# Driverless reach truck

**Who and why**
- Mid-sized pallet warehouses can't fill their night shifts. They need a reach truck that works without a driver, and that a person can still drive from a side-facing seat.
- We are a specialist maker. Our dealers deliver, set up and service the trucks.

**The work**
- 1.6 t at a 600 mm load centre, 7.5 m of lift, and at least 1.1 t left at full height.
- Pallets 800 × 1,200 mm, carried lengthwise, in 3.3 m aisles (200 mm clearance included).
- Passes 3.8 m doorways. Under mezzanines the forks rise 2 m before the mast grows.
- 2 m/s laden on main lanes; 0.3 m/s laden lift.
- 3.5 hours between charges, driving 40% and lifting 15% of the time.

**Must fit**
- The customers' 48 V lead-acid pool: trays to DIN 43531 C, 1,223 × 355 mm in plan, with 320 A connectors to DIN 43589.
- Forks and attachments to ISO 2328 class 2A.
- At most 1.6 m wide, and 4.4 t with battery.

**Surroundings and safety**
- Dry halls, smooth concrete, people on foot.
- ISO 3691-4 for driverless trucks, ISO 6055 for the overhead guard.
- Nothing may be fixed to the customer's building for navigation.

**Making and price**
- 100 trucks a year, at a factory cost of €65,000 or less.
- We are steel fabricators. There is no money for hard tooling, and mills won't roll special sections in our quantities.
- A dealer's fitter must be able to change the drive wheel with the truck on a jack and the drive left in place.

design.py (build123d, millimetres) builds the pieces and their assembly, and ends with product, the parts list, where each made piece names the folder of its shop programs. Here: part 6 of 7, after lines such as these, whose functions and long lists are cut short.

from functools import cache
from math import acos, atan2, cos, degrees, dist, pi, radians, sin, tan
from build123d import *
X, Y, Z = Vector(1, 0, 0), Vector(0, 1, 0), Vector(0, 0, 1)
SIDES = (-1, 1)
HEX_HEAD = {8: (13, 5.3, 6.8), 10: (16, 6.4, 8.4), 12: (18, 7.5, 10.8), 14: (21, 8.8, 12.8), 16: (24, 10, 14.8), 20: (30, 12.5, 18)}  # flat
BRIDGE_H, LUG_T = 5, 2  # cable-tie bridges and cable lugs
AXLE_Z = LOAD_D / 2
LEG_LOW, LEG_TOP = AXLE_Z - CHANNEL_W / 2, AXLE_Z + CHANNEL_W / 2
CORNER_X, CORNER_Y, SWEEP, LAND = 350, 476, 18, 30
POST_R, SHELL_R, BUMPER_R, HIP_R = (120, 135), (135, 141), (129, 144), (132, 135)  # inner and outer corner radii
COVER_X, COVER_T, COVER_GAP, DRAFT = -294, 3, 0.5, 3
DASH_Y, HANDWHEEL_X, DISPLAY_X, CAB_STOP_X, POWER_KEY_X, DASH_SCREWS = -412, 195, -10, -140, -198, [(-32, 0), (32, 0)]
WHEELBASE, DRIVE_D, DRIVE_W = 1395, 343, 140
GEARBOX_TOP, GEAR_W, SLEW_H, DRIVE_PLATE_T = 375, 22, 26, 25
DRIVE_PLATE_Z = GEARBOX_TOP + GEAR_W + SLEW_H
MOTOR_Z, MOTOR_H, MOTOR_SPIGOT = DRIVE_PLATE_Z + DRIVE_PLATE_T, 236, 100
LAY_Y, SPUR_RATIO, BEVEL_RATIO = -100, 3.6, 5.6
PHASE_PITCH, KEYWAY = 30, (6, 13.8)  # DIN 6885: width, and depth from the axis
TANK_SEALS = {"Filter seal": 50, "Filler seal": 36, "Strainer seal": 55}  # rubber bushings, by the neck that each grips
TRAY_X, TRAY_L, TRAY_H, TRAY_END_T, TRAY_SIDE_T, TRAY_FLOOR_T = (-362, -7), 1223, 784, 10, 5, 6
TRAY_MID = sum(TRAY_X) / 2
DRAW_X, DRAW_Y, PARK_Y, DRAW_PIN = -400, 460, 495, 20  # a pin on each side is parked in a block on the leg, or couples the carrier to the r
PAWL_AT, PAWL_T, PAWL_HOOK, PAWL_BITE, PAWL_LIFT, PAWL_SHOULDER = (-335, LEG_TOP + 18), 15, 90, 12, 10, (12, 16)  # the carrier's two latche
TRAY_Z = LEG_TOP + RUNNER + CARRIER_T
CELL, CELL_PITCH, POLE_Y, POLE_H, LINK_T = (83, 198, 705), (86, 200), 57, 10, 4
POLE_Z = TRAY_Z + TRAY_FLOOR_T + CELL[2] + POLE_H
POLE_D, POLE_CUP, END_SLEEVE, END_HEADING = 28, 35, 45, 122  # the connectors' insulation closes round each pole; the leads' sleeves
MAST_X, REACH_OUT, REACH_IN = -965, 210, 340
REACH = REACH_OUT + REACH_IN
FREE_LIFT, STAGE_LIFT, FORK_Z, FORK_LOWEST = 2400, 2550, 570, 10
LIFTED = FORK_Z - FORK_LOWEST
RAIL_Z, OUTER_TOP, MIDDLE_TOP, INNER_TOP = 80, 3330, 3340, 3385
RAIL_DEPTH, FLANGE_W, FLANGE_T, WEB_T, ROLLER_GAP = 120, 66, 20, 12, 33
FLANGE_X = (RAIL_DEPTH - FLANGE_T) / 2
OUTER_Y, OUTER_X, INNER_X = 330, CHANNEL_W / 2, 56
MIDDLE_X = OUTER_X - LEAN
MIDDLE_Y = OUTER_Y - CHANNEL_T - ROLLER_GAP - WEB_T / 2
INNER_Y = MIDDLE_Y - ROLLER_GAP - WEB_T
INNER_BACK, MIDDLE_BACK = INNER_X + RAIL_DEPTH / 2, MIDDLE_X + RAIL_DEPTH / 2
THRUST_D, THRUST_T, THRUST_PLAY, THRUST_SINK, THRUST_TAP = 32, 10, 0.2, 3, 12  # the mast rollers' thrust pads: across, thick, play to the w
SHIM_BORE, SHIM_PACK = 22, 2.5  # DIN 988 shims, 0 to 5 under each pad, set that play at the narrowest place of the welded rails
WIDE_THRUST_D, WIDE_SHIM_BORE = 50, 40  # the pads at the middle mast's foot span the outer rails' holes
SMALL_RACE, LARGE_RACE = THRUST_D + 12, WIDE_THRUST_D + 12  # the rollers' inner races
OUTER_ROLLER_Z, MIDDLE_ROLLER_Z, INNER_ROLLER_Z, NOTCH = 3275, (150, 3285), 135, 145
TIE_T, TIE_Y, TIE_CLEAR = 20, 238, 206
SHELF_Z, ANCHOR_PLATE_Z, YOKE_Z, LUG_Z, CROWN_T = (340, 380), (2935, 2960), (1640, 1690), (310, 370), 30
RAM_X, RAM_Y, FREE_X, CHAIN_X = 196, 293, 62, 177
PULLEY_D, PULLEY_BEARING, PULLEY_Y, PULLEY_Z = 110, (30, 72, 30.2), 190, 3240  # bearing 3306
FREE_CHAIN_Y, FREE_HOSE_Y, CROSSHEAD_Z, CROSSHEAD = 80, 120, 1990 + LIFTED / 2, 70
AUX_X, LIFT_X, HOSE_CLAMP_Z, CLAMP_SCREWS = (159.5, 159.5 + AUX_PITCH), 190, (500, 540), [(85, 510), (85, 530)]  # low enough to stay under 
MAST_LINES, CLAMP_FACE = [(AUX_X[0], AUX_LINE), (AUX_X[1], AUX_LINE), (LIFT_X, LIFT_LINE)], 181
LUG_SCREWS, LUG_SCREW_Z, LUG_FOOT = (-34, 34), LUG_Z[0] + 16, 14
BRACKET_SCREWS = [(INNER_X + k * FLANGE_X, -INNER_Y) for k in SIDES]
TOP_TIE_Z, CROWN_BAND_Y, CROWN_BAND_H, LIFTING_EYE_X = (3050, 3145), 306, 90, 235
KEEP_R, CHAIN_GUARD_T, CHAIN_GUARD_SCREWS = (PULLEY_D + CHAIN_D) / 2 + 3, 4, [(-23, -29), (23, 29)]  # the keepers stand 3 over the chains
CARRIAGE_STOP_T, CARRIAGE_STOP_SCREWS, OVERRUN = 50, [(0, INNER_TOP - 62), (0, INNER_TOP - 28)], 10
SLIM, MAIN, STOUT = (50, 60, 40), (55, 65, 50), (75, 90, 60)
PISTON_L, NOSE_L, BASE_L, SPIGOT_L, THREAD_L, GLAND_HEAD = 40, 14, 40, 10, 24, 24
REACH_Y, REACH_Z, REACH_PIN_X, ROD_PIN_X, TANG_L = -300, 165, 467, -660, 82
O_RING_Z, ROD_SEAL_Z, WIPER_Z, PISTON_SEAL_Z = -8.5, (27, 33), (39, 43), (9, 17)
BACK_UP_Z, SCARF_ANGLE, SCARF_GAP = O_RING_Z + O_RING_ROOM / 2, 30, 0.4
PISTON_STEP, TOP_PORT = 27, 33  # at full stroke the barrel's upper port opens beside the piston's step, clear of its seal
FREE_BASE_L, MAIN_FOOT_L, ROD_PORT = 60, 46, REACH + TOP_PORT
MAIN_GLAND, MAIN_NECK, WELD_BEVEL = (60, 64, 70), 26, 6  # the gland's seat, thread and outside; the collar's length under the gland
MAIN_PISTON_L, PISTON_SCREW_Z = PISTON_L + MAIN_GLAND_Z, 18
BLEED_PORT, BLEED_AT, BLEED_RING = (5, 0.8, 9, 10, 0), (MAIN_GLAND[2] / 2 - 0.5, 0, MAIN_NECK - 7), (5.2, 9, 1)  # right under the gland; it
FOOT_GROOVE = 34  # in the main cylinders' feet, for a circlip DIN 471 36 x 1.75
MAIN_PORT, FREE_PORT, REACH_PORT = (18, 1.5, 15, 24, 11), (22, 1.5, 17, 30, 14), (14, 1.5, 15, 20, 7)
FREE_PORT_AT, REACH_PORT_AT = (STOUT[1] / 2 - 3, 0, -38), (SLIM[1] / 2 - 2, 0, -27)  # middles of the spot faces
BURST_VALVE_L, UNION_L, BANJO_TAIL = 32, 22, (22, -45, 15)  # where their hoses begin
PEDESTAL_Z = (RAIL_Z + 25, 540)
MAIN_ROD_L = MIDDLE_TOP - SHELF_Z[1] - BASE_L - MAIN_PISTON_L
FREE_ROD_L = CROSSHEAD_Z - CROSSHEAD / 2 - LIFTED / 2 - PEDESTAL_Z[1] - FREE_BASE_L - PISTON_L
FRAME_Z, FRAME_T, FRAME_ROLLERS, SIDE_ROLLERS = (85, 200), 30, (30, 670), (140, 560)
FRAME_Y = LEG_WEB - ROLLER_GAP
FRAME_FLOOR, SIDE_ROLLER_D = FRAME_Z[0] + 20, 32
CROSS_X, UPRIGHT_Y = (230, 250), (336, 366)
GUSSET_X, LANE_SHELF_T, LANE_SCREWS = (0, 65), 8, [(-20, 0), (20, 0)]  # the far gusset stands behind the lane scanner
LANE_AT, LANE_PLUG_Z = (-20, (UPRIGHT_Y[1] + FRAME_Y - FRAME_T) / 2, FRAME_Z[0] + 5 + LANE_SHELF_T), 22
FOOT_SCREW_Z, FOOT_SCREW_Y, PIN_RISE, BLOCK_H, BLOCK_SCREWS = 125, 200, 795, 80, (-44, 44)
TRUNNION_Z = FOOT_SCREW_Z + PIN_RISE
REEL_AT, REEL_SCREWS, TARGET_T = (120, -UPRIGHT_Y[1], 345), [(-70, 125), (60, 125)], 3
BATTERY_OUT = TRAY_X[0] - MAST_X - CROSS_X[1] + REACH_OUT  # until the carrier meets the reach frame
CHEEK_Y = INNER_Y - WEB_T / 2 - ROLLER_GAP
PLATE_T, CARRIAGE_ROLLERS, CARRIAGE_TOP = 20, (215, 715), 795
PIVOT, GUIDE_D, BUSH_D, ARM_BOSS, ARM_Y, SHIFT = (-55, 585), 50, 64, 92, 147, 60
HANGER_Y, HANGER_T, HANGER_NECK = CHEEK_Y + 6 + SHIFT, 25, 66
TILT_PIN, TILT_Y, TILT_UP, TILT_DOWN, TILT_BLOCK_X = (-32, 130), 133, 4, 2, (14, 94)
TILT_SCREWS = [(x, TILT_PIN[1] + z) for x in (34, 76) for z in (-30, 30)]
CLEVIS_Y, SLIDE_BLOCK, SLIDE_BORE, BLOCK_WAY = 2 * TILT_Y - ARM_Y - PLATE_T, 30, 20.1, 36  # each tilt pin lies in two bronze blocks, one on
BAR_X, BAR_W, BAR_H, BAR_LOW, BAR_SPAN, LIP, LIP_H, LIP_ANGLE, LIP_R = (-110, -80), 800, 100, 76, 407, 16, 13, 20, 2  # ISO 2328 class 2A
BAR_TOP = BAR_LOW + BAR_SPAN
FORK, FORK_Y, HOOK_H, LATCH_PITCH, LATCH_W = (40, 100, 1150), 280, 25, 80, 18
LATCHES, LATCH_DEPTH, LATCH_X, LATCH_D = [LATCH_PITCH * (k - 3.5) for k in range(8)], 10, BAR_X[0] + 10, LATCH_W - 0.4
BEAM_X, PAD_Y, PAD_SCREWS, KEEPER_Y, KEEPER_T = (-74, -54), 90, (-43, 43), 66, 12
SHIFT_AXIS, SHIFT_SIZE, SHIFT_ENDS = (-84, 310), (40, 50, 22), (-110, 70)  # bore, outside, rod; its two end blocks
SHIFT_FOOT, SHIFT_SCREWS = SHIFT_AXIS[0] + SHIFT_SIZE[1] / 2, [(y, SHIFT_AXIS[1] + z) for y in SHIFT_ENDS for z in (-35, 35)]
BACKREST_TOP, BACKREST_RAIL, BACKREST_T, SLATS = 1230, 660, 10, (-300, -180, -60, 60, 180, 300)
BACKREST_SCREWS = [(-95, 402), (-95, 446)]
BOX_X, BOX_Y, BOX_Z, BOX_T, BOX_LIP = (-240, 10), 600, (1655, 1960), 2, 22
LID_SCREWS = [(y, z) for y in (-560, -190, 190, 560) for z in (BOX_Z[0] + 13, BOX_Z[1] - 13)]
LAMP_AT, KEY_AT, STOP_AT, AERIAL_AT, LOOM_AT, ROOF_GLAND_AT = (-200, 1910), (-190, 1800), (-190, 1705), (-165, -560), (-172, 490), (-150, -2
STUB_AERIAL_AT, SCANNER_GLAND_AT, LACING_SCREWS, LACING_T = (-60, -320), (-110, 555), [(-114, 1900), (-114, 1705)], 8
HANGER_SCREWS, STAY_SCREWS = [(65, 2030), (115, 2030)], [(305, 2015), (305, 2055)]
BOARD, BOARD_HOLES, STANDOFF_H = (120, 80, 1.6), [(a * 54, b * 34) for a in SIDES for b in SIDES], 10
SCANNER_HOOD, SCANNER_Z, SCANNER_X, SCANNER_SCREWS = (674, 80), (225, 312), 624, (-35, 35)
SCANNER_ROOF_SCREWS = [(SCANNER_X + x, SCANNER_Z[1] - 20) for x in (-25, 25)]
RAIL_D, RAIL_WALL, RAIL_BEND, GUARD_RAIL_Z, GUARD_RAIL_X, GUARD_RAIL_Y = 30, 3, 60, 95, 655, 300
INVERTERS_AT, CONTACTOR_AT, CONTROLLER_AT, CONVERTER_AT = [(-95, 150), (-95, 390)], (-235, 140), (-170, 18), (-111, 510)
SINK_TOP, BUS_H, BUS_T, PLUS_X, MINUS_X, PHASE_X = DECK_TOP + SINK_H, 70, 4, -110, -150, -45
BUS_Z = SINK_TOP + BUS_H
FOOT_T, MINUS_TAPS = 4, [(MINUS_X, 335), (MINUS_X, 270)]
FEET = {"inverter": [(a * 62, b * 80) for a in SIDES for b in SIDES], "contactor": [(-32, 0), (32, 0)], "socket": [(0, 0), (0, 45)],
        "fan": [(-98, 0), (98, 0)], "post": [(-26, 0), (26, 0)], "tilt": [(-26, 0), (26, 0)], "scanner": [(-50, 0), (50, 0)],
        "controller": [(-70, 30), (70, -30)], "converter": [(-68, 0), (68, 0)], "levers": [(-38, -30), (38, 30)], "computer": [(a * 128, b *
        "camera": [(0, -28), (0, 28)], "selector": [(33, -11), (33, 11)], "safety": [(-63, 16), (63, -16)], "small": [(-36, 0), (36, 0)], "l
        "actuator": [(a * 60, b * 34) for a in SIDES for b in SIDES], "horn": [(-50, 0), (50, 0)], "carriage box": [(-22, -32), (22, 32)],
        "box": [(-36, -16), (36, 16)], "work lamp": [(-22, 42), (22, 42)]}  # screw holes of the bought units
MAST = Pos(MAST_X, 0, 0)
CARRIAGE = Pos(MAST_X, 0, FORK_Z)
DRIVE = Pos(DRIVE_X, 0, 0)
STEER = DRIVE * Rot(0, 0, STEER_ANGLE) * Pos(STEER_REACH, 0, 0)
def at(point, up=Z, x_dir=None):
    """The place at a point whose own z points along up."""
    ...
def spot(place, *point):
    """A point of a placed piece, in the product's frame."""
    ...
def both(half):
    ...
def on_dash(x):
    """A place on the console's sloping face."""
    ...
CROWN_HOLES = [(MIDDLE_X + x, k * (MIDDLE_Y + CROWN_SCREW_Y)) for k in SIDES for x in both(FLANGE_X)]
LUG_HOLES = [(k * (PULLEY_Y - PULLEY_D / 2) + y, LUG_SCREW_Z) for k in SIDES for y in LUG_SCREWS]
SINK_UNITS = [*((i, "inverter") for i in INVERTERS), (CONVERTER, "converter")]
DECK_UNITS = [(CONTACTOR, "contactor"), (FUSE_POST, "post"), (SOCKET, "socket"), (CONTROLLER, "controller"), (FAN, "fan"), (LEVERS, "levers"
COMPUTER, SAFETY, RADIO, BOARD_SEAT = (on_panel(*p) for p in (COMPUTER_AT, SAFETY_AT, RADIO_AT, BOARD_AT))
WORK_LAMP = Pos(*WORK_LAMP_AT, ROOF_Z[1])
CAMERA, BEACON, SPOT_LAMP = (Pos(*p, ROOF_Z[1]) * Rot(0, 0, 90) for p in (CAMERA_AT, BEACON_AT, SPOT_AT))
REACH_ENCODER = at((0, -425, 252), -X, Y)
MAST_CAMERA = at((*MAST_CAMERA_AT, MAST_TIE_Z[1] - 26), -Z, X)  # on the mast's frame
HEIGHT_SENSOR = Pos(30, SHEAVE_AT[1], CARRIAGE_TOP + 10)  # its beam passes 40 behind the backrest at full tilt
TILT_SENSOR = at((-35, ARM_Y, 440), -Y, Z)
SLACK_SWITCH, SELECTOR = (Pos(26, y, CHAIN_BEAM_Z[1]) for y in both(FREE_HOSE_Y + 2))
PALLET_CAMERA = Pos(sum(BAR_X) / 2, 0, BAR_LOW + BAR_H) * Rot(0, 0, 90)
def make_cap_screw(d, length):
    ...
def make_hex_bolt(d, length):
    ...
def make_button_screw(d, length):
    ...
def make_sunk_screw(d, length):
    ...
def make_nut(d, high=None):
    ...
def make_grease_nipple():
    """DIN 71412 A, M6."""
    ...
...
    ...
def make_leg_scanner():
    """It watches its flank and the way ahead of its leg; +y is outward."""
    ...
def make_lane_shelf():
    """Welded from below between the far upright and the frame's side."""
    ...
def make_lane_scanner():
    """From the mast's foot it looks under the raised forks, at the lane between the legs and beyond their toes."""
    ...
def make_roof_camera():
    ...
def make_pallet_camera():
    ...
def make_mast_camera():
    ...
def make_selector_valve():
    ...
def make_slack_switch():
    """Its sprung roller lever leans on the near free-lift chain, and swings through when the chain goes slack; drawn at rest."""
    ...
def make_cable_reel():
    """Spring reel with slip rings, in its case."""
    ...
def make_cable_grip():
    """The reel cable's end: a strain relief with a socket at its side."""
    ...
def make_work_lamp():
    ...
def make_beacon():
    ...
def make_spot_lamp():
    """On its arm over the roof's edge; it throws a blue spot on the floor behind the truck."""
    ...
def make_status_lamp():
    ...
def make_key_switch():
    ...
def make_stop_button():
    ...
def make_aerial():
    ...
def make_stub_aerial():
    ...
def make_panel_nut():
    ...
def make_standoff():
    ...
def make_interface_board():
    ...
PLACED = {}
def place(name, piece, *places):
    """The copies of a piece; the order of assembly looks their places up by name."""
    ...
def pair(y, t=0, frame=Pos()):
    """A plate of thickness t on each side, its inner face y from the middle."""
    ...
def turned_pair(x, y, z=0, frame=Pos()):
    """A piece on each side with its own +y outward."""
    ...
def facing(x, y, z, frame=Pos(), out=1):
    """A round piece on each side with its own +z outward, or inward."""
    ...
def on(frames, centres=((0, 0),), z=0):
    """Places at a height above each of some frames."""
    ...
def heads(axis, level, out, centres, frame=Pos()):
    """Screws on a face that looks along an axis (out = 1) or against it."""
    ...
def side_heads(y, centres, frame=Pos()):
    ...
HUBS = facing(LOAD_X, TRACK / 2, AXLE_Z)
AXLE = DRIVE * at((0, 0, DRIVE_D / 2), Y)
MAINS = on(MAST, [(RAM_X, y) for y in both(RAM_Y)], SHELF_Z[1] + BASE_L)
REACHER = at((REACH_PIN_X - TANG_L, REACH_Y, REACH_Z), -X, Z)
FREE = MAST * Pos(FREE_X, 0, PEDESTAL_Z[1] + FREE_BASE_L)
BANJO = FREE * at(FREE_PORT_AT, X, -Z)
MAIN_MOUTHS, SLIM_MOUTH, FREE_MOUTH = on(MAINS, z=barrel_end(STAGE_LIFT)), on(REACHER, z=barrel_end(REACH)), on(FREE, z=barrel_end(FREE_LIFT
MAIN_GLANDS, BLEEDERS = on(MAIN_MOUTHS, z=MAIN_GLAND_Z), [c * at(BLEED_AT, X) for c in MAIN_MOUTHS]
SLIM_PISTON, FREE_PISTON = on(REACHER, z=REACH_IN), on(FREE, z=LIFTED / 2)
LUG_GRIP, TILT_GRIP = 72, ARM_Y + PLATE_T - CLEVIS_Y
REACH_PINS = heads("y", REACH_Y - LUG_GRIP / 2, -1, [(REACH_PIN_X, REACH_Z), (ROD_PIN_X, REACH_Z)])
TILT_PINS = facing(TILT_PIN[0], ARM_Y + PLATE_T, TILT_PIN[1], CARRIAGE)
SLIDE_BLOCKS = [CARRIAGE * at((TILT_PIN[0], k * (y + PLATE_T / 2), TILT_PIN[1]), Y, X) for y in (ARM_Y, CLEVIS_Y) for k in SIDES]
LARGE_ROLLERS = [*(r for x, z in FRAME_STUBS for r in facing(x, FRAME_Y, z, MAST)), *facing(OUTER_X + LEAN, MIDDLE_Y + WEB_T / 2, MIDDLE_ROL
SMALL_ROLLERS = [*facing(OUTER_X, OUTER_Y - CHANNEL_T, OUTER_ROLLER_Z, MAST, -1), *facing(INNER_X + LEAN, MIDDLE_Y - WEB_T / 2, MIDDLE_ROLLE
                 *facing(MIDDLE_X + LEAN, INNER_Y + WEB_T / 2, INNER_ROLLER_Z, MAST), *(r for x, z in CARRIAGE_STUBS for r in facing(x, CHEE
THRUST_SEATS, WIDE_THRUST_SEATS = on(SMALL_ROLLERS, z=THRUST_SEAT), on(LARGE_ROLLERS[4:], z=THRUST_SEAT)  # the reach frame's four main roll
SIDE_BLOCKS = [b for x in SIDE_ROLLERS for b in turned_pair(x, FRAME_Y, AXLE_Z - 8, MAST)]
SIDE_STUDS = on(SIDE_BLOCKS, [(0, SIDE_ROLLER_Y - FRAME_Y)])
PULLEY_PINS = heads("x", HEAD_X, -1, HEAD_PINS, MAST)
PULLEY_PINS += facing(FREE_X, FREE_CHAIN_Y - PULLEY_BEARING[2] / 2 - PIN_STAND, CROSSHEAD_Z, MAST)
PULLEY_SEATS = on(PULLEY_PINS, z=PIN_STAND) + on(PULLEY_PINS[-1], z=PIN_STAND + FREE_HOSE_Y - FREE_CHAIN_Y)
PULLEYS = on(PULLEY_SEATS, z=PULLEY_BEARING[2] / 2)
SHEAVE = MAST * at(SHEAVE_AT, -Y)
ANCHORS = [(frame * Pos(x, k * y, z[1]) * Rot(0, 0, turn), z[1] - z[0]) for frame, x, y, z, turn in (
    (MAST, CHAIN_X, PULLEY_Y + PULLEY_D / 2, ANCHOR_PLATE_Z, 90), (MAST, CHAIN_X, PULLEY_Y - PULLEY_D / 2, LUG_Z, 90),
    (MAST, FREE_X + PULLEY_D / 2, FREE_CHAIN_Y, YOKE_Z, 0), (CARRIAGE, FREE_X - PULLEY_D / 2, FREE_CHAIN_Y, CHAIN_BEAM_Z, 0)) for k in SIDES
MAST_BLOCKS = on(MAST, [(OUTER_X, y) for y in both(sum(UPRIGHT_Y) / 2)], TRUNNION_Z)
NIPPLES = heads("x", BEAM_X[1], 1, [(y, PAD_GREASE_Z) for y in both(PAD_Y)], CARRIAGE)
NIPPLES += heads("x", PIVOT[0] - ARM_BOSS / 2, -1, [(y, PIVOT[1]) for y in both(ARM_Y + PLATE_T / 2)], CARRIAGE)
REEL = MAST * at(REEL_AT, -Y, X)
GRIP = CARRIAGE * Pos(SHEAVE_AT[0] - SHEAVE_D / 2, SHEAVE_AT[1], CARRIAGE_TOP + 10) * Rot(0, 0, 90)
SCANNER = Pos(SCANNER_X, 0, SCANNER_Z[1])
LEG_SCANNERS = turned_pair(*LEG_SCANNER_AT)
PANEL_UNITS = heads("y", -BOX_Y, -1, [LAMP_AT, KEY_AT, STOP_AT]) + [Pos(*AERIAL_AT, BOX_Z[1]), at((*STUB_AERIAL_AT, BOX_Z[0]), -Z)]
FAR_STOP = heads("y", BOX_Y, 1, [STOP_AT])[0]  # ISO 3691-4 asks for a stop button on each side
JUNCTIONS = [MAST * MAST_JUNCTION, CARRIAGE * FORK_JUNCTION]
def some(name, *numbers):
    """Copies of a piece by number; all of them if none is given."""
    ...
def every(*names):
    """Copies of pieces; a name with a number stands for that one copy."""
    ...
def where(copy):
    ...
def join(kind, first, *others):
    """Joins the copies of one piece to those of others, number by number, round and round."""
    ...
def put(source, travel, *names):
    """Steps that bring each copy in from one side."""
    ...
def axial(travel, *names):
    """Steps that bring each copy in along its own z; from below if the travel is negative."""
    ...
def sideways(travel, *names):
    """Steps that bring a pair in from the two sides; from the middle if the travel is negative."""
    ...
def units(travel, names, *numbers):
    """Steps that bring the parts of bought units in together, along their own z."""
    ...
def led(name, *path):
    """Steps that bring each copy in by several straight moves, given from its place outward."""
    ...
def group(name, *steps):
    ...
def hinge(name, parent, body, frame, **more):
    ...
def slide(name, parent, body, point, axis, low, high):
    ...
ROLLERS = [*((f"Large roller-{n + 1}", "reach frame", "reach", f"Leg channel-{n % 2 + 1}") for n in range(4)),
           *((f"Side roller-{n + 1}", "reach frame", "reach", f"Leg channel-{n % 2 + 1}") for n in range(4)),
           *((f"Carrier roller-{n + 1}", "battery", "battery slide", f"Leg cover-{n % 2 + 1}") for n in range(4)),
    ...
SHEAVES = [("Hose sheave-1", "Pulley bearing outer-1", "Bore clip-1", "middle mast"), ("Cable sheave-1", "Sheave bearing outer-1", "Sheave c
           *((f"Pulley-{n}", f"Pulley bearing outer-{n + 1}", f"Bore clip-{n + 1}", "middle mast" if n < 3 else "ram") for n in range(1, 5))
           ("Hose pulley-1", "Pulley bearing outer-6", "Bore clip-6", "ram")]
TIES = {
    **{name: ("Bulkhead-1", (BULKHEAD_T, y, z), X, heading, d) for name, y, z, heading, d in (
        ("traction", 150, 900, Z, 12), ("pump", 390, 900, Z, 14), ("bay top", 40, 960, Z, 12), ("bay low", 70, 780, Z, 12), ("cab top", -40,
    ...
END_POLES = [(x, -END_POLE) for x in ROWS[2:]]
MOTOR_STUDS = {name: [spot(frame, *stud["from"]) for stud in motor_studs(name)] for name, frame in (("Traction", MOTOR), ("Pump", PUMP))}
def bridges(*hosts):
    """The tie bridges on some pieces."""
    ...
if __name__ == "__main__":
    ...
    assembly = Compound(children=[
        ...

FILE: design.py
        *place("Deck screw", make_cap_screw(5, 10), *(s for unit, kind in SINK_UNITS + DECK_UNITS for s in on(unit, FEET[kind], FOOT_T))),  # Deck screw
        # Reach frame
        *place("Frame cross plate", make_frame_cross_plate(), MAST),  # Frame cross plate
        *place("Frame side", make_frame_side(), *pair(FRAME_Y - FRAME_T, FRAME_T, MAST)),  # Frame side
        *place("Frame floor", make_frame_floor(), MAST),  # Frame floor
        *place("Frame upright", make_frame_upright(), *pair(UPRIGHT_Y[0], UPRIGHT_Y[1] - UPRIGHT_Y[0], MAST)),  # Frame upright
        *place("Frame gusset", make_frame_gusset(), *(turned_pair(x, UPRIGHT_Y[1], 0, MAST)[n] for n, x in enumerate(GUSSET_X))),  # Frame gusset
        *place("Draw eye", make_draw_eye(), *(Pos(DRAW_X - REACH_IN, k * DRAW_Y, TRAY_Z + 10) * Rot(90 - 90 * k, 0, 0) for k in SIDES)),  # Draw eye
        *place("Height target", make_height_target(), MAST),  # Height target
        *place("Rod lug", make_cylinder_lug(FRAME_FLOOR), *pair(LUG_GRIP / 2 - 15, 15, Pos(ROD_PIN_X, REACH_Y, REACH_Z))),  # Rod lug
        *place("Side roller block", make_side_roller_block(), *SIDE_BLOCKS),  # Side roller block
        *place("Side roller stud", make_side_roller_stud(), *SIDE_STUDS),  # Side roller stud
        *place("Side roller", make_sleeve(14.1, SIDE_ROLLER_D, 14), *on(SIDE_STUDS, z=1.1)),  # Side roller
        *place("Side roller nut", make_nut(12, 6), *(s * at((0, 0, -12), -Z) for s in SIDE_STUDS)),  # Side roller nut
        *place("Roller stub", make_roller_stub(LARGE_RACE, WIDE_THRUST_D), *LARGE_ROLLERS),  # Roller stub
        *place("Large roller", make_large_roller(), *LARGE_ROLLERS),  # Large roller
        *place("Mast block", make_mast_block(), *MAST_BLOCKS),  # Mast block
        *place("Mast bush", make_mast_bush(), *facing(OUTER_X, sum(UPRIGHT_Y) / 2, TRUNNION_Z, MAST)),  # Mast bush
        *place("Block screw", make_cap_screw(12, 110), *on(MAST_BLOCKS, [(x, 0) for x in BLOCK_SCREWS], BLOCK_H / 2)),  # Block screw
        *place("Foot bolt", make_hex_bolt(20, 50), *heads("x", CROSS_X[1], 1, [(y, FOOT_SCREW_Z) for y in both(FOOT_SCREW_Y)], MAST)),  # Foot bolt
        # Cylinders
        *place("Main barrel", make_main_barrel(), *MAINS),  # Main barrel
        *place("Main base", make_main_base(), *MAINS),  # Main base
        *place("Base clip", make_circlip(FOOT_GROOVE, 42, 1.75), *on(MAINS, z=-BASE_L - 42)),  # Base clip
        *place("Burst valve", make_burst_valve(), *(c * at((0, 0, -BASE_L - MAIN_FOOT_L), -Z) for c in MAINS)),  # Burst valve
        *place("Main rod", make_lift_rod(MAIN, MAIN_ROD_L), *on(MAINS, z=MAIN_PISTON_L)),  # Main rod
        *place("Main collar", make_main_collar(), *MAIN_MOUTHS),  # Main collar
        *place("Main gland", make_main_gland(), *MAIN_GLANDS),  # Main gland
        *place("Main gland ring", make_o_ring(MAIN_GLAND[0] - 4, 2.5), *on(MAIN_GLANDS, z=O_RING_Z)),  # Main gland ring
        *place("Main back-up ring", make_back_up_ring(MAIN_GLAND), *on(MAIN_GLANDS, z=BACK_UP_Z)),  # Main back-up ring
        *place("Main rod seal", make_seal(MAIN[2], MAIN[2] + 8, ROD_SEAL_Z), *MAIN_GLANDS),  # Main rod seal
        *place("Main wiper", make_seal(MAIN[2], MAIN[2] + 8, WIPER_Z), *MAIN_GLANDS),  # Main wiper
        *place("Main piston", make_main_piston(), *MAINS),  # Main piston
        *place("Main piston screw", make_cap_screw(16, 90), *(p * at((0, 0, PISTON_SCREW_Z), -Z) for p in MAINS)),  # Main piston screw
        *place("Bleed ring", make_sleeve(*BLEED_RING), *BLEEDERS),  # Bleed ring
        *place("Bleed screw", make_cap_screw(5, 6), *on(BLEEDERS, z=BLEED_RING[2])),  # Bleed screw
        *place("Reach barrel", make_barrel(SLIM, REACH, 7), REACHER),  # Reach barrel
        *place("Reach base", make_reach_base(), REACHER),  # Reach base
        *place("Reach union", make_union(REACH_PORT, UNION_L), REACHER * at(REACH_PORT_AT, X)),  # Reach union
        *place("Port elbow", make_port_elbow(), REACHER * Pos(0, 0, ROD_PORT)),  # Port elbow
        *place("Reach rod", make_reach_rod(), REACHER * Pos(0, 0, REACH_IN + PISTON_L)),  # Reach rod
        *place("Reach pin", make_pin(LUG_GRIP), *REACH_PINS),  # Reach pin
        *place("Pin clip", make_circlip(19, 27, 1.2), *on(REACH_PINS, z=-LUG_GRIP - 1.45), *on(TILT_PINS, z=-TILT_GRIP - 1.45)),  # Pin clip
        *place("Slim collar", make_collar(SLIM), *SLIM_MOUTH),  # Slim collar
        *place("Slim gland", make_gland(SLIM), *SLIM_MOUTH),  # Slim gland
        *place("Slim gland ring", make_o_ring(SLIM[0] - 4, 2.5), *on(SLIM_MOUTH, z=O_RING_Z)),  # Slim gland ring
        *place("Slim back-up ring", make_back_up_ring(SLIM), *on(SLIM_MOUTH, z=BACK_UP_Z)),  # Slim back-up ring
        *place("Slim rod seal", make_seal(SLIM[2], SLIM[2] + 8, ROD_SEAL_Z), *SLIM_MOUTH),  # Slim rod seal
        *place("Slim wiper", make_seal(SLIM[2], SLIM[2] + 8, WIPER_Z), *SLIM_MOUTH),  # Slim wiper
        *place("Slim piston", make_piston(SLIM), *SLIM_PISTON),  # Slim piston
        *place("Slim piston seal", make_seal(SLIM[0], SLIM[0] - 8, PISTON_SEAL_Z), *SLIM_PISTON),  # Slim piston seal
        *place("Free barrel", make_barrel(STOUT, FREE_LIFT / 2, 5), FREE),  # Free barrel
        *place("Free base", make_free_base(), FREE),  # Free base
        *place("Banjo valve", make_banjo_valve(), BANJO),  # Banjo valve
        *place("Free collar", make_collar(STOUT), *FREE_MOUTH),  # Free collar
        *place("Free gland", make_gland(STOUT), *FREE_MOUTH),  # Free gland
        *place("Free gland ring", make_o_ring(STOUT[0] - 4, 2.5), *on(FREE_MOUTH, z=O_RING_Z)),  # Free gland ring
        *place("Free back-up ring", make_back_up_ring(STOUT), *on(FREE_MOUTH, z=BACK_UP_Z)),  # Free back-up ring
        *place("Free rod seal", make_seal(STOUT[2], STOUT[2] + 8, ROD_SEAL_Z), *FREE_MOUTH),  # Free rod seal
        *place("Free wiper", make_seal(STOUT[2], STOUT[2] + 8, WIPER_Z), *FREE_MOUTH),  # Free wiper
        *place("Free piston", make_piston(STOUT), *FREE_PISTON),  # Free piston
        *place("Free piston seal", make_seal(STOUT[0], STOUT[0] - 8, PISTON_SEAL_Z), *FREE_PISTON),  # Free piston seal
        *place("Free rod", make_lift_rod(STOUT, FREE_ROD_L), *on(FREE_PISTON, z=PISTON_L)),  # Free rod
        *place("Piston screw", make_cap_screw(16, 50), *(p * at((0, 0, PISTON_SCREW_Z), -Z) for p in SLIM_PISTON + FREE_PISTON)),  # Piston screw
        *place("Piston ring", make_o_ring(18, 2.5), *on(SLIM_PISTON + FREE_PISTON, z=PISTON_L - 1)),  # Piston ring
        *place("Breather", make_breather(), FREE * at((STOUT[1] / 2, 0, FREE_LIFT / 2 + TOP_PORT), X)),  # Breather
        *place("Pedestal screw", make_button_screw(8, 16), MAST * at((FREE_X - STOUT[1] / 2, 0, PEDESTAL_Z[1] - 14), -X)),  # Pedestal screw
        *place("Crosshead", make_crosshead(), MAST * Pos(FREE_X, 0, CROSSHEAD_Z)),  # Crosshead
        *place("Crosshead bolt", make_hex_bolt(16, 100), MAST * Pos(FREE_X, 0, CROSSHEAD_Z + CROSSHEAD / 2)),  # Crosshead bolt
        *place("Chain guard", make_chain_guard(), *PLACED["Crosshead"]),  # Chain guard
        *place("Chain guard screw", make_cap_screw(6, 12), *on(PLACED["Crosshead"], CHAIN_GUARD_SCREWS, CROSSHEAD / 2 + CHAIN_GUARD_T)),  # Chain guard screw
        # Outer mast
        *place("Outer rail", make_outer_rail(), *turned_pair(OUTER_X, -OUTER_Y, 0, MAST)[::-1]),  # Outer rail
        *place("Trunnion", make_trunnion(), *facing(OUTER_X, OUTER_Y, TRUNNION_Z, MAST)),  # Trunnion
        *place("Foot bar", make_foot_bar(), MAST),  # Foot bar
        *place("Cylinder shelf", make_cylinder_shelf(), MAST),  # Cylinder shelf
        *place("Mast tie", make_mast_tie(), MAST),  # Mast tie
        *place("Camera arm", make_camera_arm(), MAST),  # Camera arm
        *place("Anchor plate", make_anchor_plate(), MAST),  # Anchor plate
        *place("Top tie", make_top_tie(), MAST),  # Top tie
        *place("Lifting eye", make_lifting_eye(), *pair(OUTER_Y, 10, MAST * Pos(LIFTING_EYE_X, 0, TOP_TIE_Z[1]))),  # Lifting eye
        # Middle and inner mast
        *place("Middle web", make_middle_web(), *pair(MIDDLE_Y, 0, MAST * Pos(MIDDLE_X, 0, 0))),  # Middle web
        *place("Middle front flange", make_middle_flange(True), *turned_pair(MIDDLE_X - FLANGE_X, MIDDLE_Y, 0, MAST)),  # Middle front flange
        *place("Middle rear flange", make_middle_flange(False), *turned_pair(MIDDLE_X + FLANGE_X, MIDDLE_Y, 0, MAST)),  # Middle rear flange
        *place("Middle tie", make_middle_tie(), MAST),  # Middle tie
        *place("Middle top tie", make_middle_top_tie(), MAST),  # Middle top tie
        *place("Crown", make_crown(), MAST),  # Crown
        *place("Crown band", make_crown_band(), MAST),  # Crown band
        *place("Crown tab", make_crown_tab(), MAST),  # Crown tab
        *place("Head plate", make_head_plate(), MAST),  # Head plate
        *place("Chain keeper", make_chain_keeper(), *pair(PULLEY_Y, 0, MAST * Pos(0, 0, PULLEY_Z))),  # Chain keeper
        *place("Crown screw", make_cap_screw(10, 50), *on(MAST, CROWN_HOLES, MIDDLE_TOP + CROWN_T)),  # Crown screw
        *place("Rod bolt", make_hex_bolt(16, 60), *on(MAST, [(RAM_X, y) for y in both(RAM_Y)], MIDDLE_TOP + CROWN_T)),  # Rod bolt
        *place("Inner web", make_inner_web(), *pair(INNER_Y, 0, MAST * Pos(INNER_X, 0, 0))),  # Inner web
        *place("Inner front flange", make_inner_front_flange(), *pair(INNER_Y, 0, MAST * Pos(INNER_X - FLANGE_X, 0, 0))),  # Inner front flange
        *place("Inner rear flange", make_inner_rear_flange(), *pair(INNER_Y, 0, MAST * Pos(INNER_X + FLANGE_X, 0, 0))),  # Inner rear flange
        *place("Inner foot tie", make_inner_foot_tie(), MAST),  # Inner foot tie
        *place("Inner top tie", make_inner_top_tie(), MAST),  # Inner top tie
        *place("Carriage stop", make_carriage_stop(), *pair(INNER_Y - WEB_T / 2 - CARRIAGE_STOP_T, CARRIAGE_STOP_T, MAST * Pos(INNER_X, 0, 0))),  # Carriage stop
        *place("Carriage stop screw", make_cap_screw(10, 60), *(s for x, z in CARRIAGE_STOP_SCREWS for s in facing(INNER_X + x, INNER_Y - WEB_T / 2 - CARRIAGE_STOP_T, z, MAST, -1))),  # Carriage stop screw
        *place("Inner shelf", make_inner_shelf(), MAST),  # Inner shelf
        *place("Pedestal", make_pedestal(), MAST * Pos(FREE_X, 0, 0)),  # Pedestal
        *place("Yoke", make_yoke(), MAST),  # Yoke
        *place("Small roller stub", make_roller_stub(SMALL_RACE, THRUST_D), *SMALL_ROLLERS),  # Small roller stub
        *place("Small roller", make_small_roller(), *SMALL_ROLLERS),  # Small roller
        *place("Shim pack", make_sleeve(SHIM_BORE, THRUST_D, SHIM_PACK), *THRUST_SEATS),  # Shim pack
        *place("Thrust pad", make_thrust_pad(), *on(THRUST_SEATS, z=SHIM_PACK)),  # Thrust pad
        *place("Wide shim pack", make_sleeve(WIDE_SHIM_BORE, WIDE_THRUST_D, SHIM_PACK), *WIDE_THRUST_SEATS),  # Wide shim pack
        *place("Wide thrust pad", make_thrust_pad(WIDE_THRUST_D), *on(WIDE_THRUST_SEATS, z=SHIM_PACK)),  # Wide thrust pad
        *place("Thrust pad screw", make_sunk_screw(5, 16), *on(PLACED["Thrust pad"] + PLACED["Wide thrust pad"], z=THRUST_T - THRUST_SINK)),  # Thrust pad screw
        # Chains' pulleys and anchors
        *place("Pulley pin", make_pulley_pin(PULLEY_BEARING[2]), *PULLEY_PINS[:4]),  # Pulley pin
        *place("Twin pin", make_pulley_pin(PULLEY_BEARING[2] + FREE_HOSE_Y - FREE_CHAIN_Y), PULLEY_PINS[4]),  # Twin pin
        *place("Pulley spacer", make_sleeve(30.2, 40, FREE_HOSE_Y - FREE_CHAIN_Y - PULLEY_BEARING[2]), *on(PULLEY_SEATS[4], z=PULLEY_BEARING[2])),  # Pulley spacer
        *place("Pulley bearing inner", make_inner_ring(*PULLEY_BEARING), *PULLEY_SEATS),  # Pulley bearing inner
        *place("Pulley bearing outer", make_outer_ring(*PULLEY_BEARING), *PULLEY_SEATS),  # Pulley bearing outer
        *place("Hose sheave", make_hose_sheave(), PULLEYS[0]),  # Hose sheave
        *place("Pulley", make_pulley(), *PULLEYS[1:5]),  # Pulley
        *place("Hose pulley", make_hose_pulley(), PULLEYS[5]),  # Hose pulley
        *place("Pulley clip", make_circlip(28.6, 38, 1.5), *on(PULLEY_SEATS[:4] + PULLEY_SEATS[5:], z=PULLEY_BEARING[2])),  # Pulley clip
        *place("Bore clip", make_circlip(63, 75, 2.5), *on(PULLEY_SEATS, z=PULLEY_BEARING[2])),  # Bore clip
        *place("Chain lug", make_chain_lug(), *pair(PULLEY_Y - PULLEY_D / 2, 0, MAST)),  # Chain lug
        *place("Lug bolt", make_sunk_screw(12, 30), *heads("x", INNER_BACK + TIE_T + LUG_FOOT, 1, LUG_HOLES, MAST)),  # Lug bolt
        *place("Hose clamp", make_hose_clamp(), MAST),  # Hose clamp
        *place("Clamp screw", make_cap_screw(6, 55), *heads("x", CLAMP_FACE, 1, CLAMP_SCREWS, MAST)),  # Clamp screw
        *place("Chain anchor", make_chain_anchor(LUG_Z[1] - LUG_Z[0]), *(a for a, _ in ANCHORS)),  # Chain anchor
        *place("Anchor nut", make_nut(16), *(a * at((0, 0, -grip), -Z) for a, grip in ANCHORS)),  # Anchor nut
        *place("Lock nut", make_nut(16), *on(PLACED["Anchor nut"], z=HEX_HEAD[16][2])),  # Lock nut
        *place("Sheave bracket", make_sheave_bracket(), MAST),  # Sheave bracket
        *place("Bracket screw", make_button_screw(8, 25), *on(MAST, BRACKET_SCREWS, INNER_TOP + 10)),  # Bracket screw
        *place("Sheave spacer", make_sleeve(10.5, 16, 11.5), SHEAVE * Pos(0, 0, -16)),  # Sheave spacer
        *place("Sheave bearing inner", make_inner_ring(10, 30, 9), SHEAVE * Pos(0, 0, -4.5)),  # Sheave bearing inner
        *place("Sheave bearing outer", make_outer_ring(10, 30, 9), SHEAVE * Pos(0, 0, -4.5)),  # Sheave bearing outer
        *place("Cable sheave", make_cable_sheave(), SHEAVE),  # Cable sheave
        *place("Sheave clip", make_circlip(25, 31.4, 1.2), SHEAVE * Pos(0, 0, 4.5)),  # Sheave clip
        *place("Sheave screw", make_cap_screw(10, 30), SHEAVE * Pos(0, 0, 4.5)),  # Sheave screw
        # Carriage and tilting sideshifter
        *place("Carriage cheek", make_carriage_cheek(), *pair(CHEEK_Y - PLATE_T, PLATE_T, CARRIAGE)),  # Carriage cheek
        *place("Carriage plate", make_carriage_plate(), CARRIAGE),  # Carriage plate
        *place("Chain beam", make_chain_beam(), CARRIAGE),  # Chain beam
        *place("Sensor arm", make_sensor_arm(), CARRIAGE),  # Sensor arm
        *place("Tilt cylinder", make_tilt_cylinder(), *pair(TILT_Y, 0, CARRIAGE * Pos(0, 0, TILT_PIN[1]))),  # Tilt cylinder
        *place("Tilt rod", make_tilt_rod(), *PLACED["Tilt cylinder"]),  # Tilt rod
        *place("Tilt screw", make_cap_screw(10, 90), *(h for k in SIDES for h in heads("y", k * (2 * TILT_Y - CHEEK_Y + PLATE_T), -k, TILT_SCREWS, CARRIAGE))),  # Tilt screw
        *place("Tilt pin", make_pin(TILT_GRIP), *TILT_PINS),  # Tilt pin
        *place("Tilt arm", make_tilt_arm(), *pair(ARM_Y, PLATE_T, CARRIAGE)),  # Tilt arm
        *place("Tilt beam", make_tilt_beam(), CARRIAGE),  # Tilt beam
        *place("Clevis lug", make_clevis_lug(), *pair(CLEVIS_Y, PLATE_T, CARRIAGE)),  # Clevis lug
        *place("Slide block", make_slide_block(), *SLIDE_BLOCKS),  # Slide block
        *place("Grease nipple", make_grease_nipple(), *NIPPLES),  # Grease nipple
        *place("Shift plate", make_shift_plate(), CARRIAGE),  # Shift plate
        *place("Pivot bush", make_pivot_bush(), *facing(PIVOT[0], 0, PIVOT[1], CARRIAGE)),  # Pivot bush
        *place("Slide pad", make_slide_pad(), *pair(PAD_Y, 0, CARRIAGE)),  # Slide pad
        *place("Pad screw", make_sunk_screw(5, 16), *heads("x", BAR_X[1] + 1, -1, [(y + v, TILT_PIN[1]) for y in both(PAD_Y) for v in PAD_SCREWS], CARRIAGE)),  # Pad screw
        *place("Shift cylinder", make_shift_cylinder(), CARRIAGE),  # Shift cylinder
        *place("Shift screw", make_cap_screw(8, 22), *heads("x", SHIFT_FOOT - 12, -1, SHIFT_SCREWS, CARRIAGE)),  # Shift screw
        *place("Shift rod", make_shift_rod(), CARRIAGE),  # Shift rod
        *place("Shift bolt", make_hex_bolt(12, 45), *heads("y", HANGER_Y + HANGER_T, 1, [SHIFT_AXIS], CARRIAGE)),  # Shift bolt
        *place("Upper fork bar", make_upper_fork_bar(), CARRIAGE * Pos(0, 0, BAR_TOP)),  # Upper fork bar
        *place("Lower fork bar", make_lower_fork_bar(), CARRIAGE * Pos(0, 0, BAR_LOW) * Rot(180, 0, 0)),  # Lower fork bar

        *place("Hanger", make_hanger(), *pair(HANGER_Y, HANGER_T, CARRIAGE)),  # Hanger
        *place("Guide bar", make_guide_bar(), CARRIAGE * at((PIVOT[0], 0, PIVOT[1]), Y)),  # Guide bar
        *place("Keeper", make_keeper(), *pair(KEEPER_Y, 0, CARRIAGE)),  # Keeper
        *place("Keeper screw", make_hex_bolt(8, 25), *on(CARRIAGE, [(sum(BAR_X) / 2, y) for y in both(KEEPER_Y)], BAR_LOW + BAR_H + KEEPER_T)),  # Keeper screw
        *place("Fork", make_fork(), *pair(FORK_Y, 0, CARRIAGE)),  # Fork
        *place("Fork latch", make_fork_latch(), *on(PLACED["Fork"], [(LATCH_X, 0)], BAR_TOP + HOOK_H)),  # Fork latch
        *place("Backrest side", make_backrest_side(), *pair(BAR_W / 2, BACKREST_T, CARRIAGE)),  # Backrest side
        *place("Backrest rail", make_backrest_rail(), *(CARRIAGE * Pos(0, 0, z) for z in (BACKREST_RAIL, BACKREST_TOP))),  # Backrest rail
        *place("Backrest slat", make_backrest_slat(), *on(CARRIAGE, [(0, y) for y in SLATS])),  # Backrest slat
        *place("Backrest bolt", make_hex_bolt(12, 30), *side_heads(BAR_W / 2 + BACKREST_T, BACKREST_SCREWS, CARRIAGE)),  # Backrest bolt
        *place("Selector valve", make_selector_valve(), CARRIAGE * SELECTOR),  # Selector valve
        *place("Selector screw", make_cap_screw(5, 12), *on(CARRIAGE * SELECTOR, FEET["selector"], FOOT_T)),  # Selector screw
        *place("Slack switch", make_slack_switch(), CARRIAGE * SLACK_SWITCH),  # Slack switch
        *place("Slack switch screw", make_cap_screw(5, 12), *on(CARRIAGE * SLACK_SWITCH, FEET["selector"], FOOT_T)),  # Slack switch screw
        # Automation kit
        *place("Roof housing", make_roof_housing()),  # Roof housing
        *place("Housing near end", make_housing_near_end(), Pos(0, -BOX_Y, 0)),  # Housing near end
        *place("Housing far end", make_housing_far_end(), Pos(0, BOX_Y - BOX_T, 0)),  # Housing far end
        *place("Lacing bar", make_lacing_bar(), Pos(0, BOX_T - BOX_Y, 0)),  # Lacing bar
        *place("Lacing screw", make_button_screw(6, 10), *heads("y", -BOX_Y, -1, LACING_SCREWS)),  # Lacing screw
        *place("Mounting plate", make_mounting_plate()),  # Mounting plate
        *place("Housing top", make_housing_top()),  # Housing top
        *place("Housing hanger", make_housing_hanger(), Pos(0, -CORNER_Y - POST_R[0], 0)),  # Housing hanger
        *place("Housing stay", make_housing_stay(), Pos(0, CORNER_Y + POST_R[0] - 6, 0)),  # Housing stay
        *place("Housing bolt", make_hex_bolt(10, 20), *heads("y", 6 - CORNER_Y - POST_R[0], 1, HANGER_SCREWS), *heads("y", CORNER_Y + POST_R[0] - 6, -1, STAY_SCREWS)),  # Housing bolt
        *place("Housing lid", make_housing_lid()),  # Housing lid
        *place("Clinch nut", make_clinch_nut(4), *heads("x", BOX_X[0] + 2 * BOX_T, 1, LID_SCREWS)),  # Clinch nut
        *place("Lid screw", make_button_screw(4, 8), *heads("x", BOX_X[0], -1, LID_SCREWS)),  # Lid screw
        *place("Computer", make_computer(), COMPUTER),  # Computer
        *place("Safety controller", make_safety_controller(), SAFETY),  # Safety controller
        *place("Radio", make_small_unit("Radio", 25, 40), RADIO),  # Radio
        *place("Kit screw", make_cap_screw(5, 10), *on(COMPUTER, FEET["computer"], FOOT_T), *on(SAFETY, FEET["safety"], FOOT_T), *on(RADIO, FEET["box"], FOOT_T)),  # Kit screw
        *place("Standoff", make_standoff(), *on(BOARD_SEAT, BOARD_HOLES)),  # Standoff
        *place("Interface board", make_interface_board(), BOARD_SEAT * Pos(0, 0, STANDOFF_H)),  # Interface board
        *place("Board screw", make_cap_screw(3, 6), *on(BOARD_SEAT, BOARD_HOLES, STANDOFF_H + BOARD[2])),  # Board screw
        *place("Status lamp", make_status_lamp(), PANEL_UNITS[0]),  # Status lamp
        *place("Key switch", make_key_switch(), PANEL_UNITS[1]),  # Key switch
        *place("Power key", make_key_switch(), on_dash(POWER_KEY_X)),  # Power key
        *place("Stop collar", make_sleeve(22.3, 60, 1), PANEL_UNITS[2], on_dash(CAB_STOP_X), FAR_STOP),  # Stop collar
        *place("Stop button", make_stop_button(), *on(PLACED["Stop collar"], z=1)),  # Stop button
        *place("Aerial", make_aerial(), PANEL_UNITS[3]),  # Aerial
        *place("Stub aerial", make_stub_aerial(), PANEL_UNITS[4]),  # Stub aerial
        *place("Panel nut", make_panel_nut(), *(u * at((0, 0, -BOX_T), -Z) for u in PANEL_UNITS), *(on_dash(x) * at((0, 0, -COVER_T), -Z) for x in (CAB_STOP_X, POWER_KEY_X)), FAR_STOP * at((0, 0, -BOX_T), -Z)),  # Panel nut
        *place("Loom grommet", make_loom_boot(), at((*LOOM_AT, BOX_Z[0]), -Z)),  # Loom grommet
        *place("Roof grommet", make_grommet(22, 30, BOX_T), Pos(*ROOF_GLAND_AT, BOX_Z[1]), at((*SCANNER_GLAND_AT, BOX_Z[0]), -Z)),  # Roof grommet
        *place("Work lamp", make_work_lamp(), WORK_LAMP),  # Work lamp
        *place("Roof camera", make_roof_camera(), CAMERA),  # Roof camera
        *place("Beacon", make_beacon(), BEACON),  # Beacon
        *place("Spot lamp", make_spot_lamp(), SPOT_LAMP),  # Spot lamp
        *place("Roof screw", make_cap_screw(5, 20), *on(WORK_LAMP, FEET["work lamp"], FOOT_T), *on(SPOT_LAMP, FEET["lamp"], FOOT_T), *on([CAMERA, BEACON], FEET["small"], FOOT_T)),  # Roof screw
        *place("Scanner hood", make_scanner_hood()),  # Scanner hood
        *place("Scanner roof", make_scanner_roof()),  # Scanner roof
        *place("Hood screw", make_button_screw(5, 8), *side_heads(SCANNER_HOOD[1] + 3, SCANNER_ROOF_SCREWS)),  # Hood screw
        *place("Guard rail", make_guard_rail(), Pos(0, 0, GUARD_RAIL_Z)),  # Guard rail
        *place("Safety scanner", make_safety_scanner(), SCANNER),  # Safety scanner
        *place("Scanner screw", make_button_screw(5, 12), *on(SCANNER, [(0, y) for y in SCANNER_SCREWS], 3)),  # Scanner screw
        *place("Scanner shelf", make_scanner_shelf(), *LEG_SCANNERS),  # Scanner shelf
        *place("Leg scanner", make_leg_scanner(), *LEG_SCANNERS),  # Leg scanner
        *place("Leg scanner screw", make_cap_screw(5, 12), *on(LEG_SCANNERS, FEET["scanner"], FOOT_T)),  # Leg scanner screw
        *place("Lane shelf", make_lane_shelf(), MAST * Pos(LANE_AT)),  # Lane shelf
        *place("Lane scanner", make_lane_scanner(), MAST * Pos(LANE_AT)),  # Lane scanner
        *place("Lane scanner screw", make_button_screw(5, 16), *heads("z", -LANE_SHELF_T, -1, LANE_SCREWS, MAST * Pos(LANE_AT))),  # Lane scanner screw
        *place("Tilt sensor", make_tilt_sensor(), CARRIAGE * TILT_SENSOR),  # Tilt sensor
        *place("Tilt sensor screw", make_cap_screw(5, 12), *on(CARRIAGE * TILT_SENSOR, FEET["tilt"], FOOT_T)),  # Tilt sensor screw
        *place("Reach encoder", make_small_unit("Reach encoder", 28, 55), REACH_ENCODER),  # Reach encoder
        *place("Junction box", make_small_unit("Junction box", 25, 48), JUNCTIONS[0]),  # Junction box
        *place("Carriage box", make_carriage_box(), JUNCTIONS[1]),  # Carriage box
        *place("Height sensor", make_small_unit("Height sensor", 25, 85), CARRIAGE * HEIGHT_SENSOR),  # Height sensor
        *place("Pallet camera", make_pallet_camera(), CARRIAGE * PALLET_CAMERA),  # Pallet camera
        *place("Sensor screw", make_cap_screw(5, 12), *on([REACH_ENCODER, JUNCTIONS[0], CARRIAGE * HEIGHT_SENSOR], FEET["box"], FOOT_T), *on(JUNCTIONS[1], FEET["carriage box"], FOOT_T),
               *on(CARRIAGE * PALLET_CAMERA, FEET["small"], FOOT_T)),  # Sensor screw
        *place("Mast camera", make_mast_camera(), MAST * MAST_CAMERA),  # Mast camera
        *place("Camera screw", make_cap_screw(5, 12), *on(MAST * MAST_CAMERA, FEET["camera"], FOOT_T)),  # Camera screw
        *place("Cable reel", make_cable_reel(), REEL),  # Cable reel
        *place("Reel screw", make_cap_screw(8, 20), *on(REEL, REEL_SCREWS, FOOT_T + TARGET_T)),  # Reel screw
        *place("Cable grip", make_cable_grip(), GRIP),  # Cable grip
        # Wiring
        *place("Tie bridge", make_tie_bridge(), *(at(foot, up, heading) for _, foot, up, heading, _ in TIES.values())),  # Tie bridge
        *place("End connector", make_end_connector(), *(Pos(*pole, POLE_Z) * Rot(0, 0, END_HEADING) for pole in END_POLES)),  # End connector
        *place("End pole screw", make_pole_screw(), *on(Pos(), END_POLES, POLE_Z + LINK_T)),  # End pole screw
        *place("Phase nut", make_nut(8), *(Pos(PHASE_X, y + k * PHASE_PITCH, BUS_Z + LUG_T) for _, y in INVERTERS_AT for k in (-1, 0, 1)), *(Pos(stud + Z * LUG_T) for studs in MOTOR_STUDS.values() for stud in studs)),  # Phase nut
        *place("Minus screw", make_cap_screw(4, 6), *on(Pos(), MINUS_TAPS, BUS_Z + BUS_T + LUG_T)),  # Minus screw
    ])

    joins = [
        # Screws of the mast, cylinders, wheels and drive unit are set with thread-locker, which isn't listed
        # MAG fillet welds
        *join("weld", "Base plate", "Leg channel", "Bulkhead", "Bumper", "Drive web", "Base lug", "Floor pillar", "Pump bracket"),
        *join("weld", "Leg channel", "Leg cover", "Wheel cheek", "Stub axle", "Bulkhead", "Park block", "Latch catch", "Switch pad"),
        *join("weld", "Leg cover", "Rub rail", "Guard pad", "Bumper", "Scanner shelf"),
        *join("weld", "Wheel cheek", "Wheel hood", "Toe bar"),
        *join("weld", "Drive web-2", "Tank shelf", "Pump bracket"),
        *join("weld", "Bulkhead", "Drive web", "Shell", "Deck", "Tank shelf"),
        *join("weld", "Shell", "Bumper", "Post", "Near panel", "Far panel", "Hip guard", "Seat ledge", "Scanner hood"),
        *join("weld", "Deck", "Near panel", "Far panel", "Knee panel", "Cover tab", "Inlet duct", "Sink duct"),
        *join("weld", "Post", "Roof band", "Roof side"), *join("weld", "Roof side", "Roof front", "Roof grille"), *join("weld", "Roof band", "Roof grille"),
        *join("weld", "Bumper", "Guard rail"), *join("weld", "Post-2", "Hip lug"), *join("weld", "Drive plate", "Seat pillar"),
        *join("weld", "Carrier plate", "Carrier runner", "Carrier cheek", "Carrier guide"), *join("weld", "Tray floor", "Tray side", "Tray end"),
        *([f"Tray end-{(n + 1) // 2}", f"Tray ring-{n}", "weld"] for n in range(1, 5)),
        *join("weld", "Tray side-1", "Tray end"), *join("weld", "Tray side-2", "Tray end"),
        *join("weld", "Frame cross plate", "Frame side", "Frame floor", "Frame upright", "Draw eye"), *join("weld", "Frame upright", "Frame gusset"),
        *join("weld", "Frame side", "Frame gusset", "Frame floor", "Side roller block"), *join("weld", "Frame floor", "Rod lug"), *join("weld", "Lane shelf", "Frame upright-2", "Frame side-2"),
        *join("weld", "Main barrel", "Main base", "Main collar"),  # butt welds; the base's is dressed flush to pass the anchor plate
        *join("weld", "Reach barrel", "Reach base", "Slim collar", "Port elbow"), *join("weld", "Free barrel", "Free base", "Free collar"),
        *join("weld", "Outer rail", "Trunnion", "Foot bar", "Cylinder shelf", "Mast tie", "Anchor plate", "Top tie"), *join("weld", "Mast tie", "Camera arm"),
        *join("weld", "Middle web", "Middle front flange", "Middle rear flange"), *join("weld", "Middle rear flange", "Middle tie", "Middle top tie"),
        *join("weld", "Crown", "Crown band", "Head plate"), *join("weld", "Crown band", "Crown tab"), *join("weld", "Head plate", "Chain keeper"), *join("weld", "Top tie", "Lifting eye"),
        *join("weld", "Inner web", "Inner front flange", "Inner rear flange"), *join("weld", "Inner rear flange", "Inner foot tie", "Inner top tie", "Yoke"),
        *join("weld", "Inner shelf", "Inner foot tie", "Pedestal"),
        *join("weld", "Carriage cheek", "Carriage plate", "Chain beam"), *join("weld", "Carriage plate", "Sensor arm"),
        *join("weld", "Tilt arm", "Tilt beam", "Shift plate"), *join("weld", "Tilt beam", "Clevis lug"), *join("weld", "Hanger", "Upper fork bar", "Lower fork bar"),
        *join("weld", "Backrest rail-1", "Backrest side", "Backrest slat"), *join("weld", "Backrest rail-2", "Backrest side", "Backrest slat"),
        *join("weld", "Roof housing", "Housing near end", "Housing far end", "Housing stay", "Housing top"), *join("weld", "Housing top", "Housing hanger", "Housing near end", "Housing far end"),
        *join("weld", "Mounting plate", "Housing near end", "Housing far end"),
        *([tie[0], f"Tie bridge-{n}", "weld"] for n, tie in enumerate(TIES.values(), 1)),
        *([stub, seat, "weld"] for stub, seat in zip(some("Roller stub"), every("Frame side", "Frame side", "Middle web"))),
        *([stub, seat, "weld"] for stub, seat in zip(some("Small roller stub"), every("Outer rail", "Middle web", "Inner web", "Carriage cheek", "Carriage cheek"))),
        *join("weld", "Head plate", *some("Pulley pin", 1, 2, 3)), *join("weld", "Crosshead", "Pulley pin-4", "Twin pin"),
        # Press fits
        *join("press", "Load wheel", "Wheel bearing outer"), *join("press", "Mast block", "Mast bush"), *join("press", "Tilt arm", "Pivot bush"),
        *join("press", "Traction rotor", "Gearbox pinion"),
        *([seal, neck, "press"] for seal, neck in zip(every(*TANK_SEALS), every("Return filter", "Filler cap", "Suction strainer"))),
        *([wheel, bearing, "press"] for wheel, bearing, _, _ in SHEAVES),
        *([nut, lip, "press"] for nut, lip in zip(every("Clinch nut", "Tab nut"), every("Roof housing", "Housing top") * 4 + some("Cover tab"))),
        # Circlips and grommets
        *([clip, wheel, "snap"] for wheel, _, clip, _ in SHEAVES), *join("snap", "Tank", *TANK_SEALS),
        *join("snap", "Main base", "Base clip"), *join("snap", "Roof housing", "Loom grommet"), *join("snap", "Housing top", "Roof grommet-1"), *join("snap", "Roof housing", "Roof grommet-2"),
        *([clip, pin, "snap"] for clip, pin in zip(every("Pin clip", "Pulley clip"), every("Reach pin", "Tilt pin", "Pulley pin", "Twin pin"))),
        # Held by their weight
        *join("rests", "Cell", "Tray floor"), *join("rests", "Tray floor", "Carrier plate"), *join("rests", "Floor mat", "Floor plate"),
        *join("rests", "Fork latch", "Fork"),  # a spring in the fork's hook holds it down
    ]

    joints = [
        hinge("steering", "chassis", "swivel", DRIVE * Pos(0, 0, DRIVE_PLATE_Z - SLEW_H / 2), range=[-90, 90]),
        hinge("traction", "swivel", "drive wheel", AXLE),
        slide("reach", "chassis", "reach frame", spot(MAST, sum(FRAME_ROLLERS) / 2, 0, AXLE_Z), -X, -REACH_IN, REACH_OUT),
        slide("main lift", "reach frame", "middle mast", spot(MAST, MIDDLE_X, 0, OUTER_ROLLER_Z), Z, 0, STAGE_LIFT),
        slide("inner lift", "middle mast", "inner mast", spot(MAST, INNER_X, 0, OUTER_ROLLER_Z), Z, 0, STAGE_LIFT),
        slide("free lift", "inner mast", "ram", FREE_MOUTH[0].position, Z, -LIFTED / 2, (FREE_LIFT - LIFTED) / 2),
        slide("carriage lift", "inner mast", "carriage", spot(CARRIAGE, INNER_X, 0, sum(CARRIAGE_ROLLERS) / 2), Z, -LIFTED, FREE_LIFT - LIFTED),
        hinge("tilt", "carriage", "tilt frame", where("Guide bar-1"), range=[-TILT_DOWN, TILT_UP]),
        slide("sideshift", "tilt frame", "forks", where("Guide bar-1").position, Y, -SHIFT, SHIFT),
        *(slide(f"tilt stroke {n}", "carriage", f"tilt rod {n}", where(f"Tilt rod-{n}").position, -X, -16, 32) for n in (1, 2)),
        *(slide(f"block slip {n}", "tilt frame", f"slide block {n}", pin.position, Z, *both((BLOCK_WAY - SLIDE_BLOCK) / 2 - 0.3)) for n, pin in enumerate(SLIDE_BLOCKS, 1)),
        *({**slide(f"draw pin {n}", "chassis", f"draw pin {n}", where(f"Draw pin-{n}").position, Z, 0, TRAY_H + 60), "loose": True} for n in (1, 2)),
        *(hinge(f"battery latch {n}", "battery", f"battery latch {n}", at(spot(where(f"Battery latch-{n}"), 0, PAWL_T / 2, 0), -Y), range=[0, PAWL_LIFT]) for n in (1, 2)),  # their weight keeps them on the catches
        # Moved into the draw eyes, the pins lift the latches, and the reach frame draws the battery out from under the deck, for topping up or for the hoist
        {**slide("battery slide", "chassis", "battery", (TRAY_MID, 0, LEG_TOP), -X, 0, BATTERY_OUT), "after": {"reach": REACH_OUT, "battery latch 1": PAWL_LIFT, "battery latch 2": PAWL_LIFT}, "lifts_off": True},
        hinge("layshaft", "swivel", "layshaft", DRIVE * Pos(0, LAY_Y, DRIVE_D)),
        hinge("traction rotor", "swivel", "rotor", DRIVE * Pos(0, 0, GEARBOX_TOP)),
        hinge("steering pinion", "chassis", "pinion", STEER * Pos(0, 0, MOTOR_Z)),
        *(hinge(f"load wheel {n}", "chassis", f"load wheel {n}", at(HUBS[n - 1].position, Y)) for n in (1, 2)),
        *(hinge(copy.lower(), body, copy.lower(), where(copy)) for copy, body, _, _ in ROLLERS),
        *(hinge(copy.lower(), body, copy.lower(), where(copy)) for copy, _, _, body in SHEAVES),
        hinge("handwheel", "chassis", "handwheel", on_dash(HANDWHEEL_X), holds_by=["Steering sensor-1", "Handwheel-1"]),
        *({**hinge(f"lever {n}", "chassis", f"lever {n}", where(f"Lever-{n}"), holds_by=["Lever base-1", f"Lever-{n}"]),  # levers and pedals spring back to 0
           "type": "ball", "range": [-20, 20]} for n in (1, 2)),
        *(hinge(f"pedal {n + 1}", "chassis", f"pedal {n + 1}", at(where(treadle).position, X), range=[0, 20], holds_by=[base, treadle])
          for n, (base, treadle) in enumerate(zip(every("Pedal base", "Master cylinder"), every("Treadle", "Brake treadle")))),
    ]

    small, large, ball = ("Small roller stub", "Small roller"), ("Roller stub", "Large roller"), ("Pulley bearing inner", "Pulley bearing outer")
    order = [
        # The welded chassis
        *put(Z, 400, "Base plate", "Drive web", "Base lug", "Floor pillar", "Pump bracket"), *sideways(200, "Leg channel"),
        *(step for n, k in zip((1, 2), SIDES) for step in group(f"leg cover {n}", put(Z, 50, f"Leg cover-{n}"), axial(150, *bridges(f"Leg cover-{n}"))) + put(Y * k, 200, f"@leg cover {n}")),
        *sideways(200, "Wheel cheek", "Stub axle", "Wheel hood", "Toe bar", "Guard pad", "Rub rail", "Scanner shelf"),
        *put(Z, 60, "Park block", "Latch catch", "Switch pad"), *put(X, 400, "Bumper", "Guard rail"), *put(Z, 1100, "Bulkhead", "Tank shelf", "Post"), *put(X, 700, "Shell", "Scanner hood"),
        *axial(30, *bridges("Bulkhead", "Post", "Shell", "Bumper", "Leg channel", "Drive web")),
        *axial(30, "Hip lug"), *put(Z, 700, "Hip guard", "Seat ledge", "Near panel", "Far panel"),
        *group("deck", put(Z, 50, "Deck", "Cover tab", "Inlet duct", "Sink duct"), axial(20, "Tab nut"), put(-Z, 50, "Knee panel")), *put(Z, 1400, "@deck"),
        *put(Z, 200, "Roof band", "Roof side", "Roof front", "Roof grille", *bridges("Roof grille")), *axial(60, "Bump stop", "Bump screw", "Hip screw"),
        *(step for name in ("Horn", "Horn screw") for step in led(name, (60, 0, 0), (0, 0, 250), (0, 300, 0), (800, 0, 0))),
        # Load wheels and their brakes
        *(step for name in ("Brake actuator", "Actuator screw") for step in led(name, (0, 0, 450), (0, 160, 0), (800, 0, 0))),
        *axial(150, "Drum brake", "Drum screw"), *units(150, ("Wheel bearing inner", "Wheel bearing outer"), 1, 2), *axial(150, "Wheel spacer", "Load wheel"),
        *units(150, ("Wheel bearing inner", "Wheel bearing outer"), 3, 4), *axial(80, *some("End washer", 1, 2), *some("End screw", 1, 2)),
        *sideways(80, "Wheel guard"), *axial(50, "Guard screw", "Guard plug"),
        # Drive unit
        *group("steering gear", units(50, ("Steering motor", "Steering shaft"), 1), put(-Z, 50, "Steering pinion", "Pinion washer", "Pinion screw")),
        *group("drive unit", [{"put": every("Gearbox", "Gearbox pinion", "Gearbox layshaft", "Gearbox hub")}], axial(200, "Drive wheel", "Wheel nut", "Ring gear"),
               units(80, ("Slewing inner ring", "Slewing outer ring"), 1), axial(80, "Slewing screw"), group("drive plate", put(Z, 50, "Drive plate", "Seat pillar")), put(Z, 80, "@drive plate"),
               units(400, ("Traction motor", "Traction rotor"), 1), axial(320, "Motor screw"), units(80, ("Parking brake", "Brake disc"), 1), axial(80, "Brake screw"),
               put(Z, 400, "@steering gear"), axial(320, "Steering screw")),
        *led("@drive unit", (0, 0, 480), (0, 90, 0), (0, 0, 400), (800, 0, 0)), *axial(110, *some("Plate bolt", 1, 2, 3)), *axial(1000, *some("Plate bolt", 4, 5, 6)),
        # Hydraulic supply
        *group("tank", put(Z, 50, "Tank"), axial(200, *TANK_SEALS, "Return filter", "Filler cap", "Suction strainer")),
        *led("@tank", (0, 0, 200), (8, 0, 0), (0, 0, 50), (50, 0, 0), (0, 0, 790)), *led("Tank strap-1", (0, 0, 70), (100, 0, 0), (0, 0, 500)), *led("Strap screw", (85, 0, 0), (0, 0, 500)),
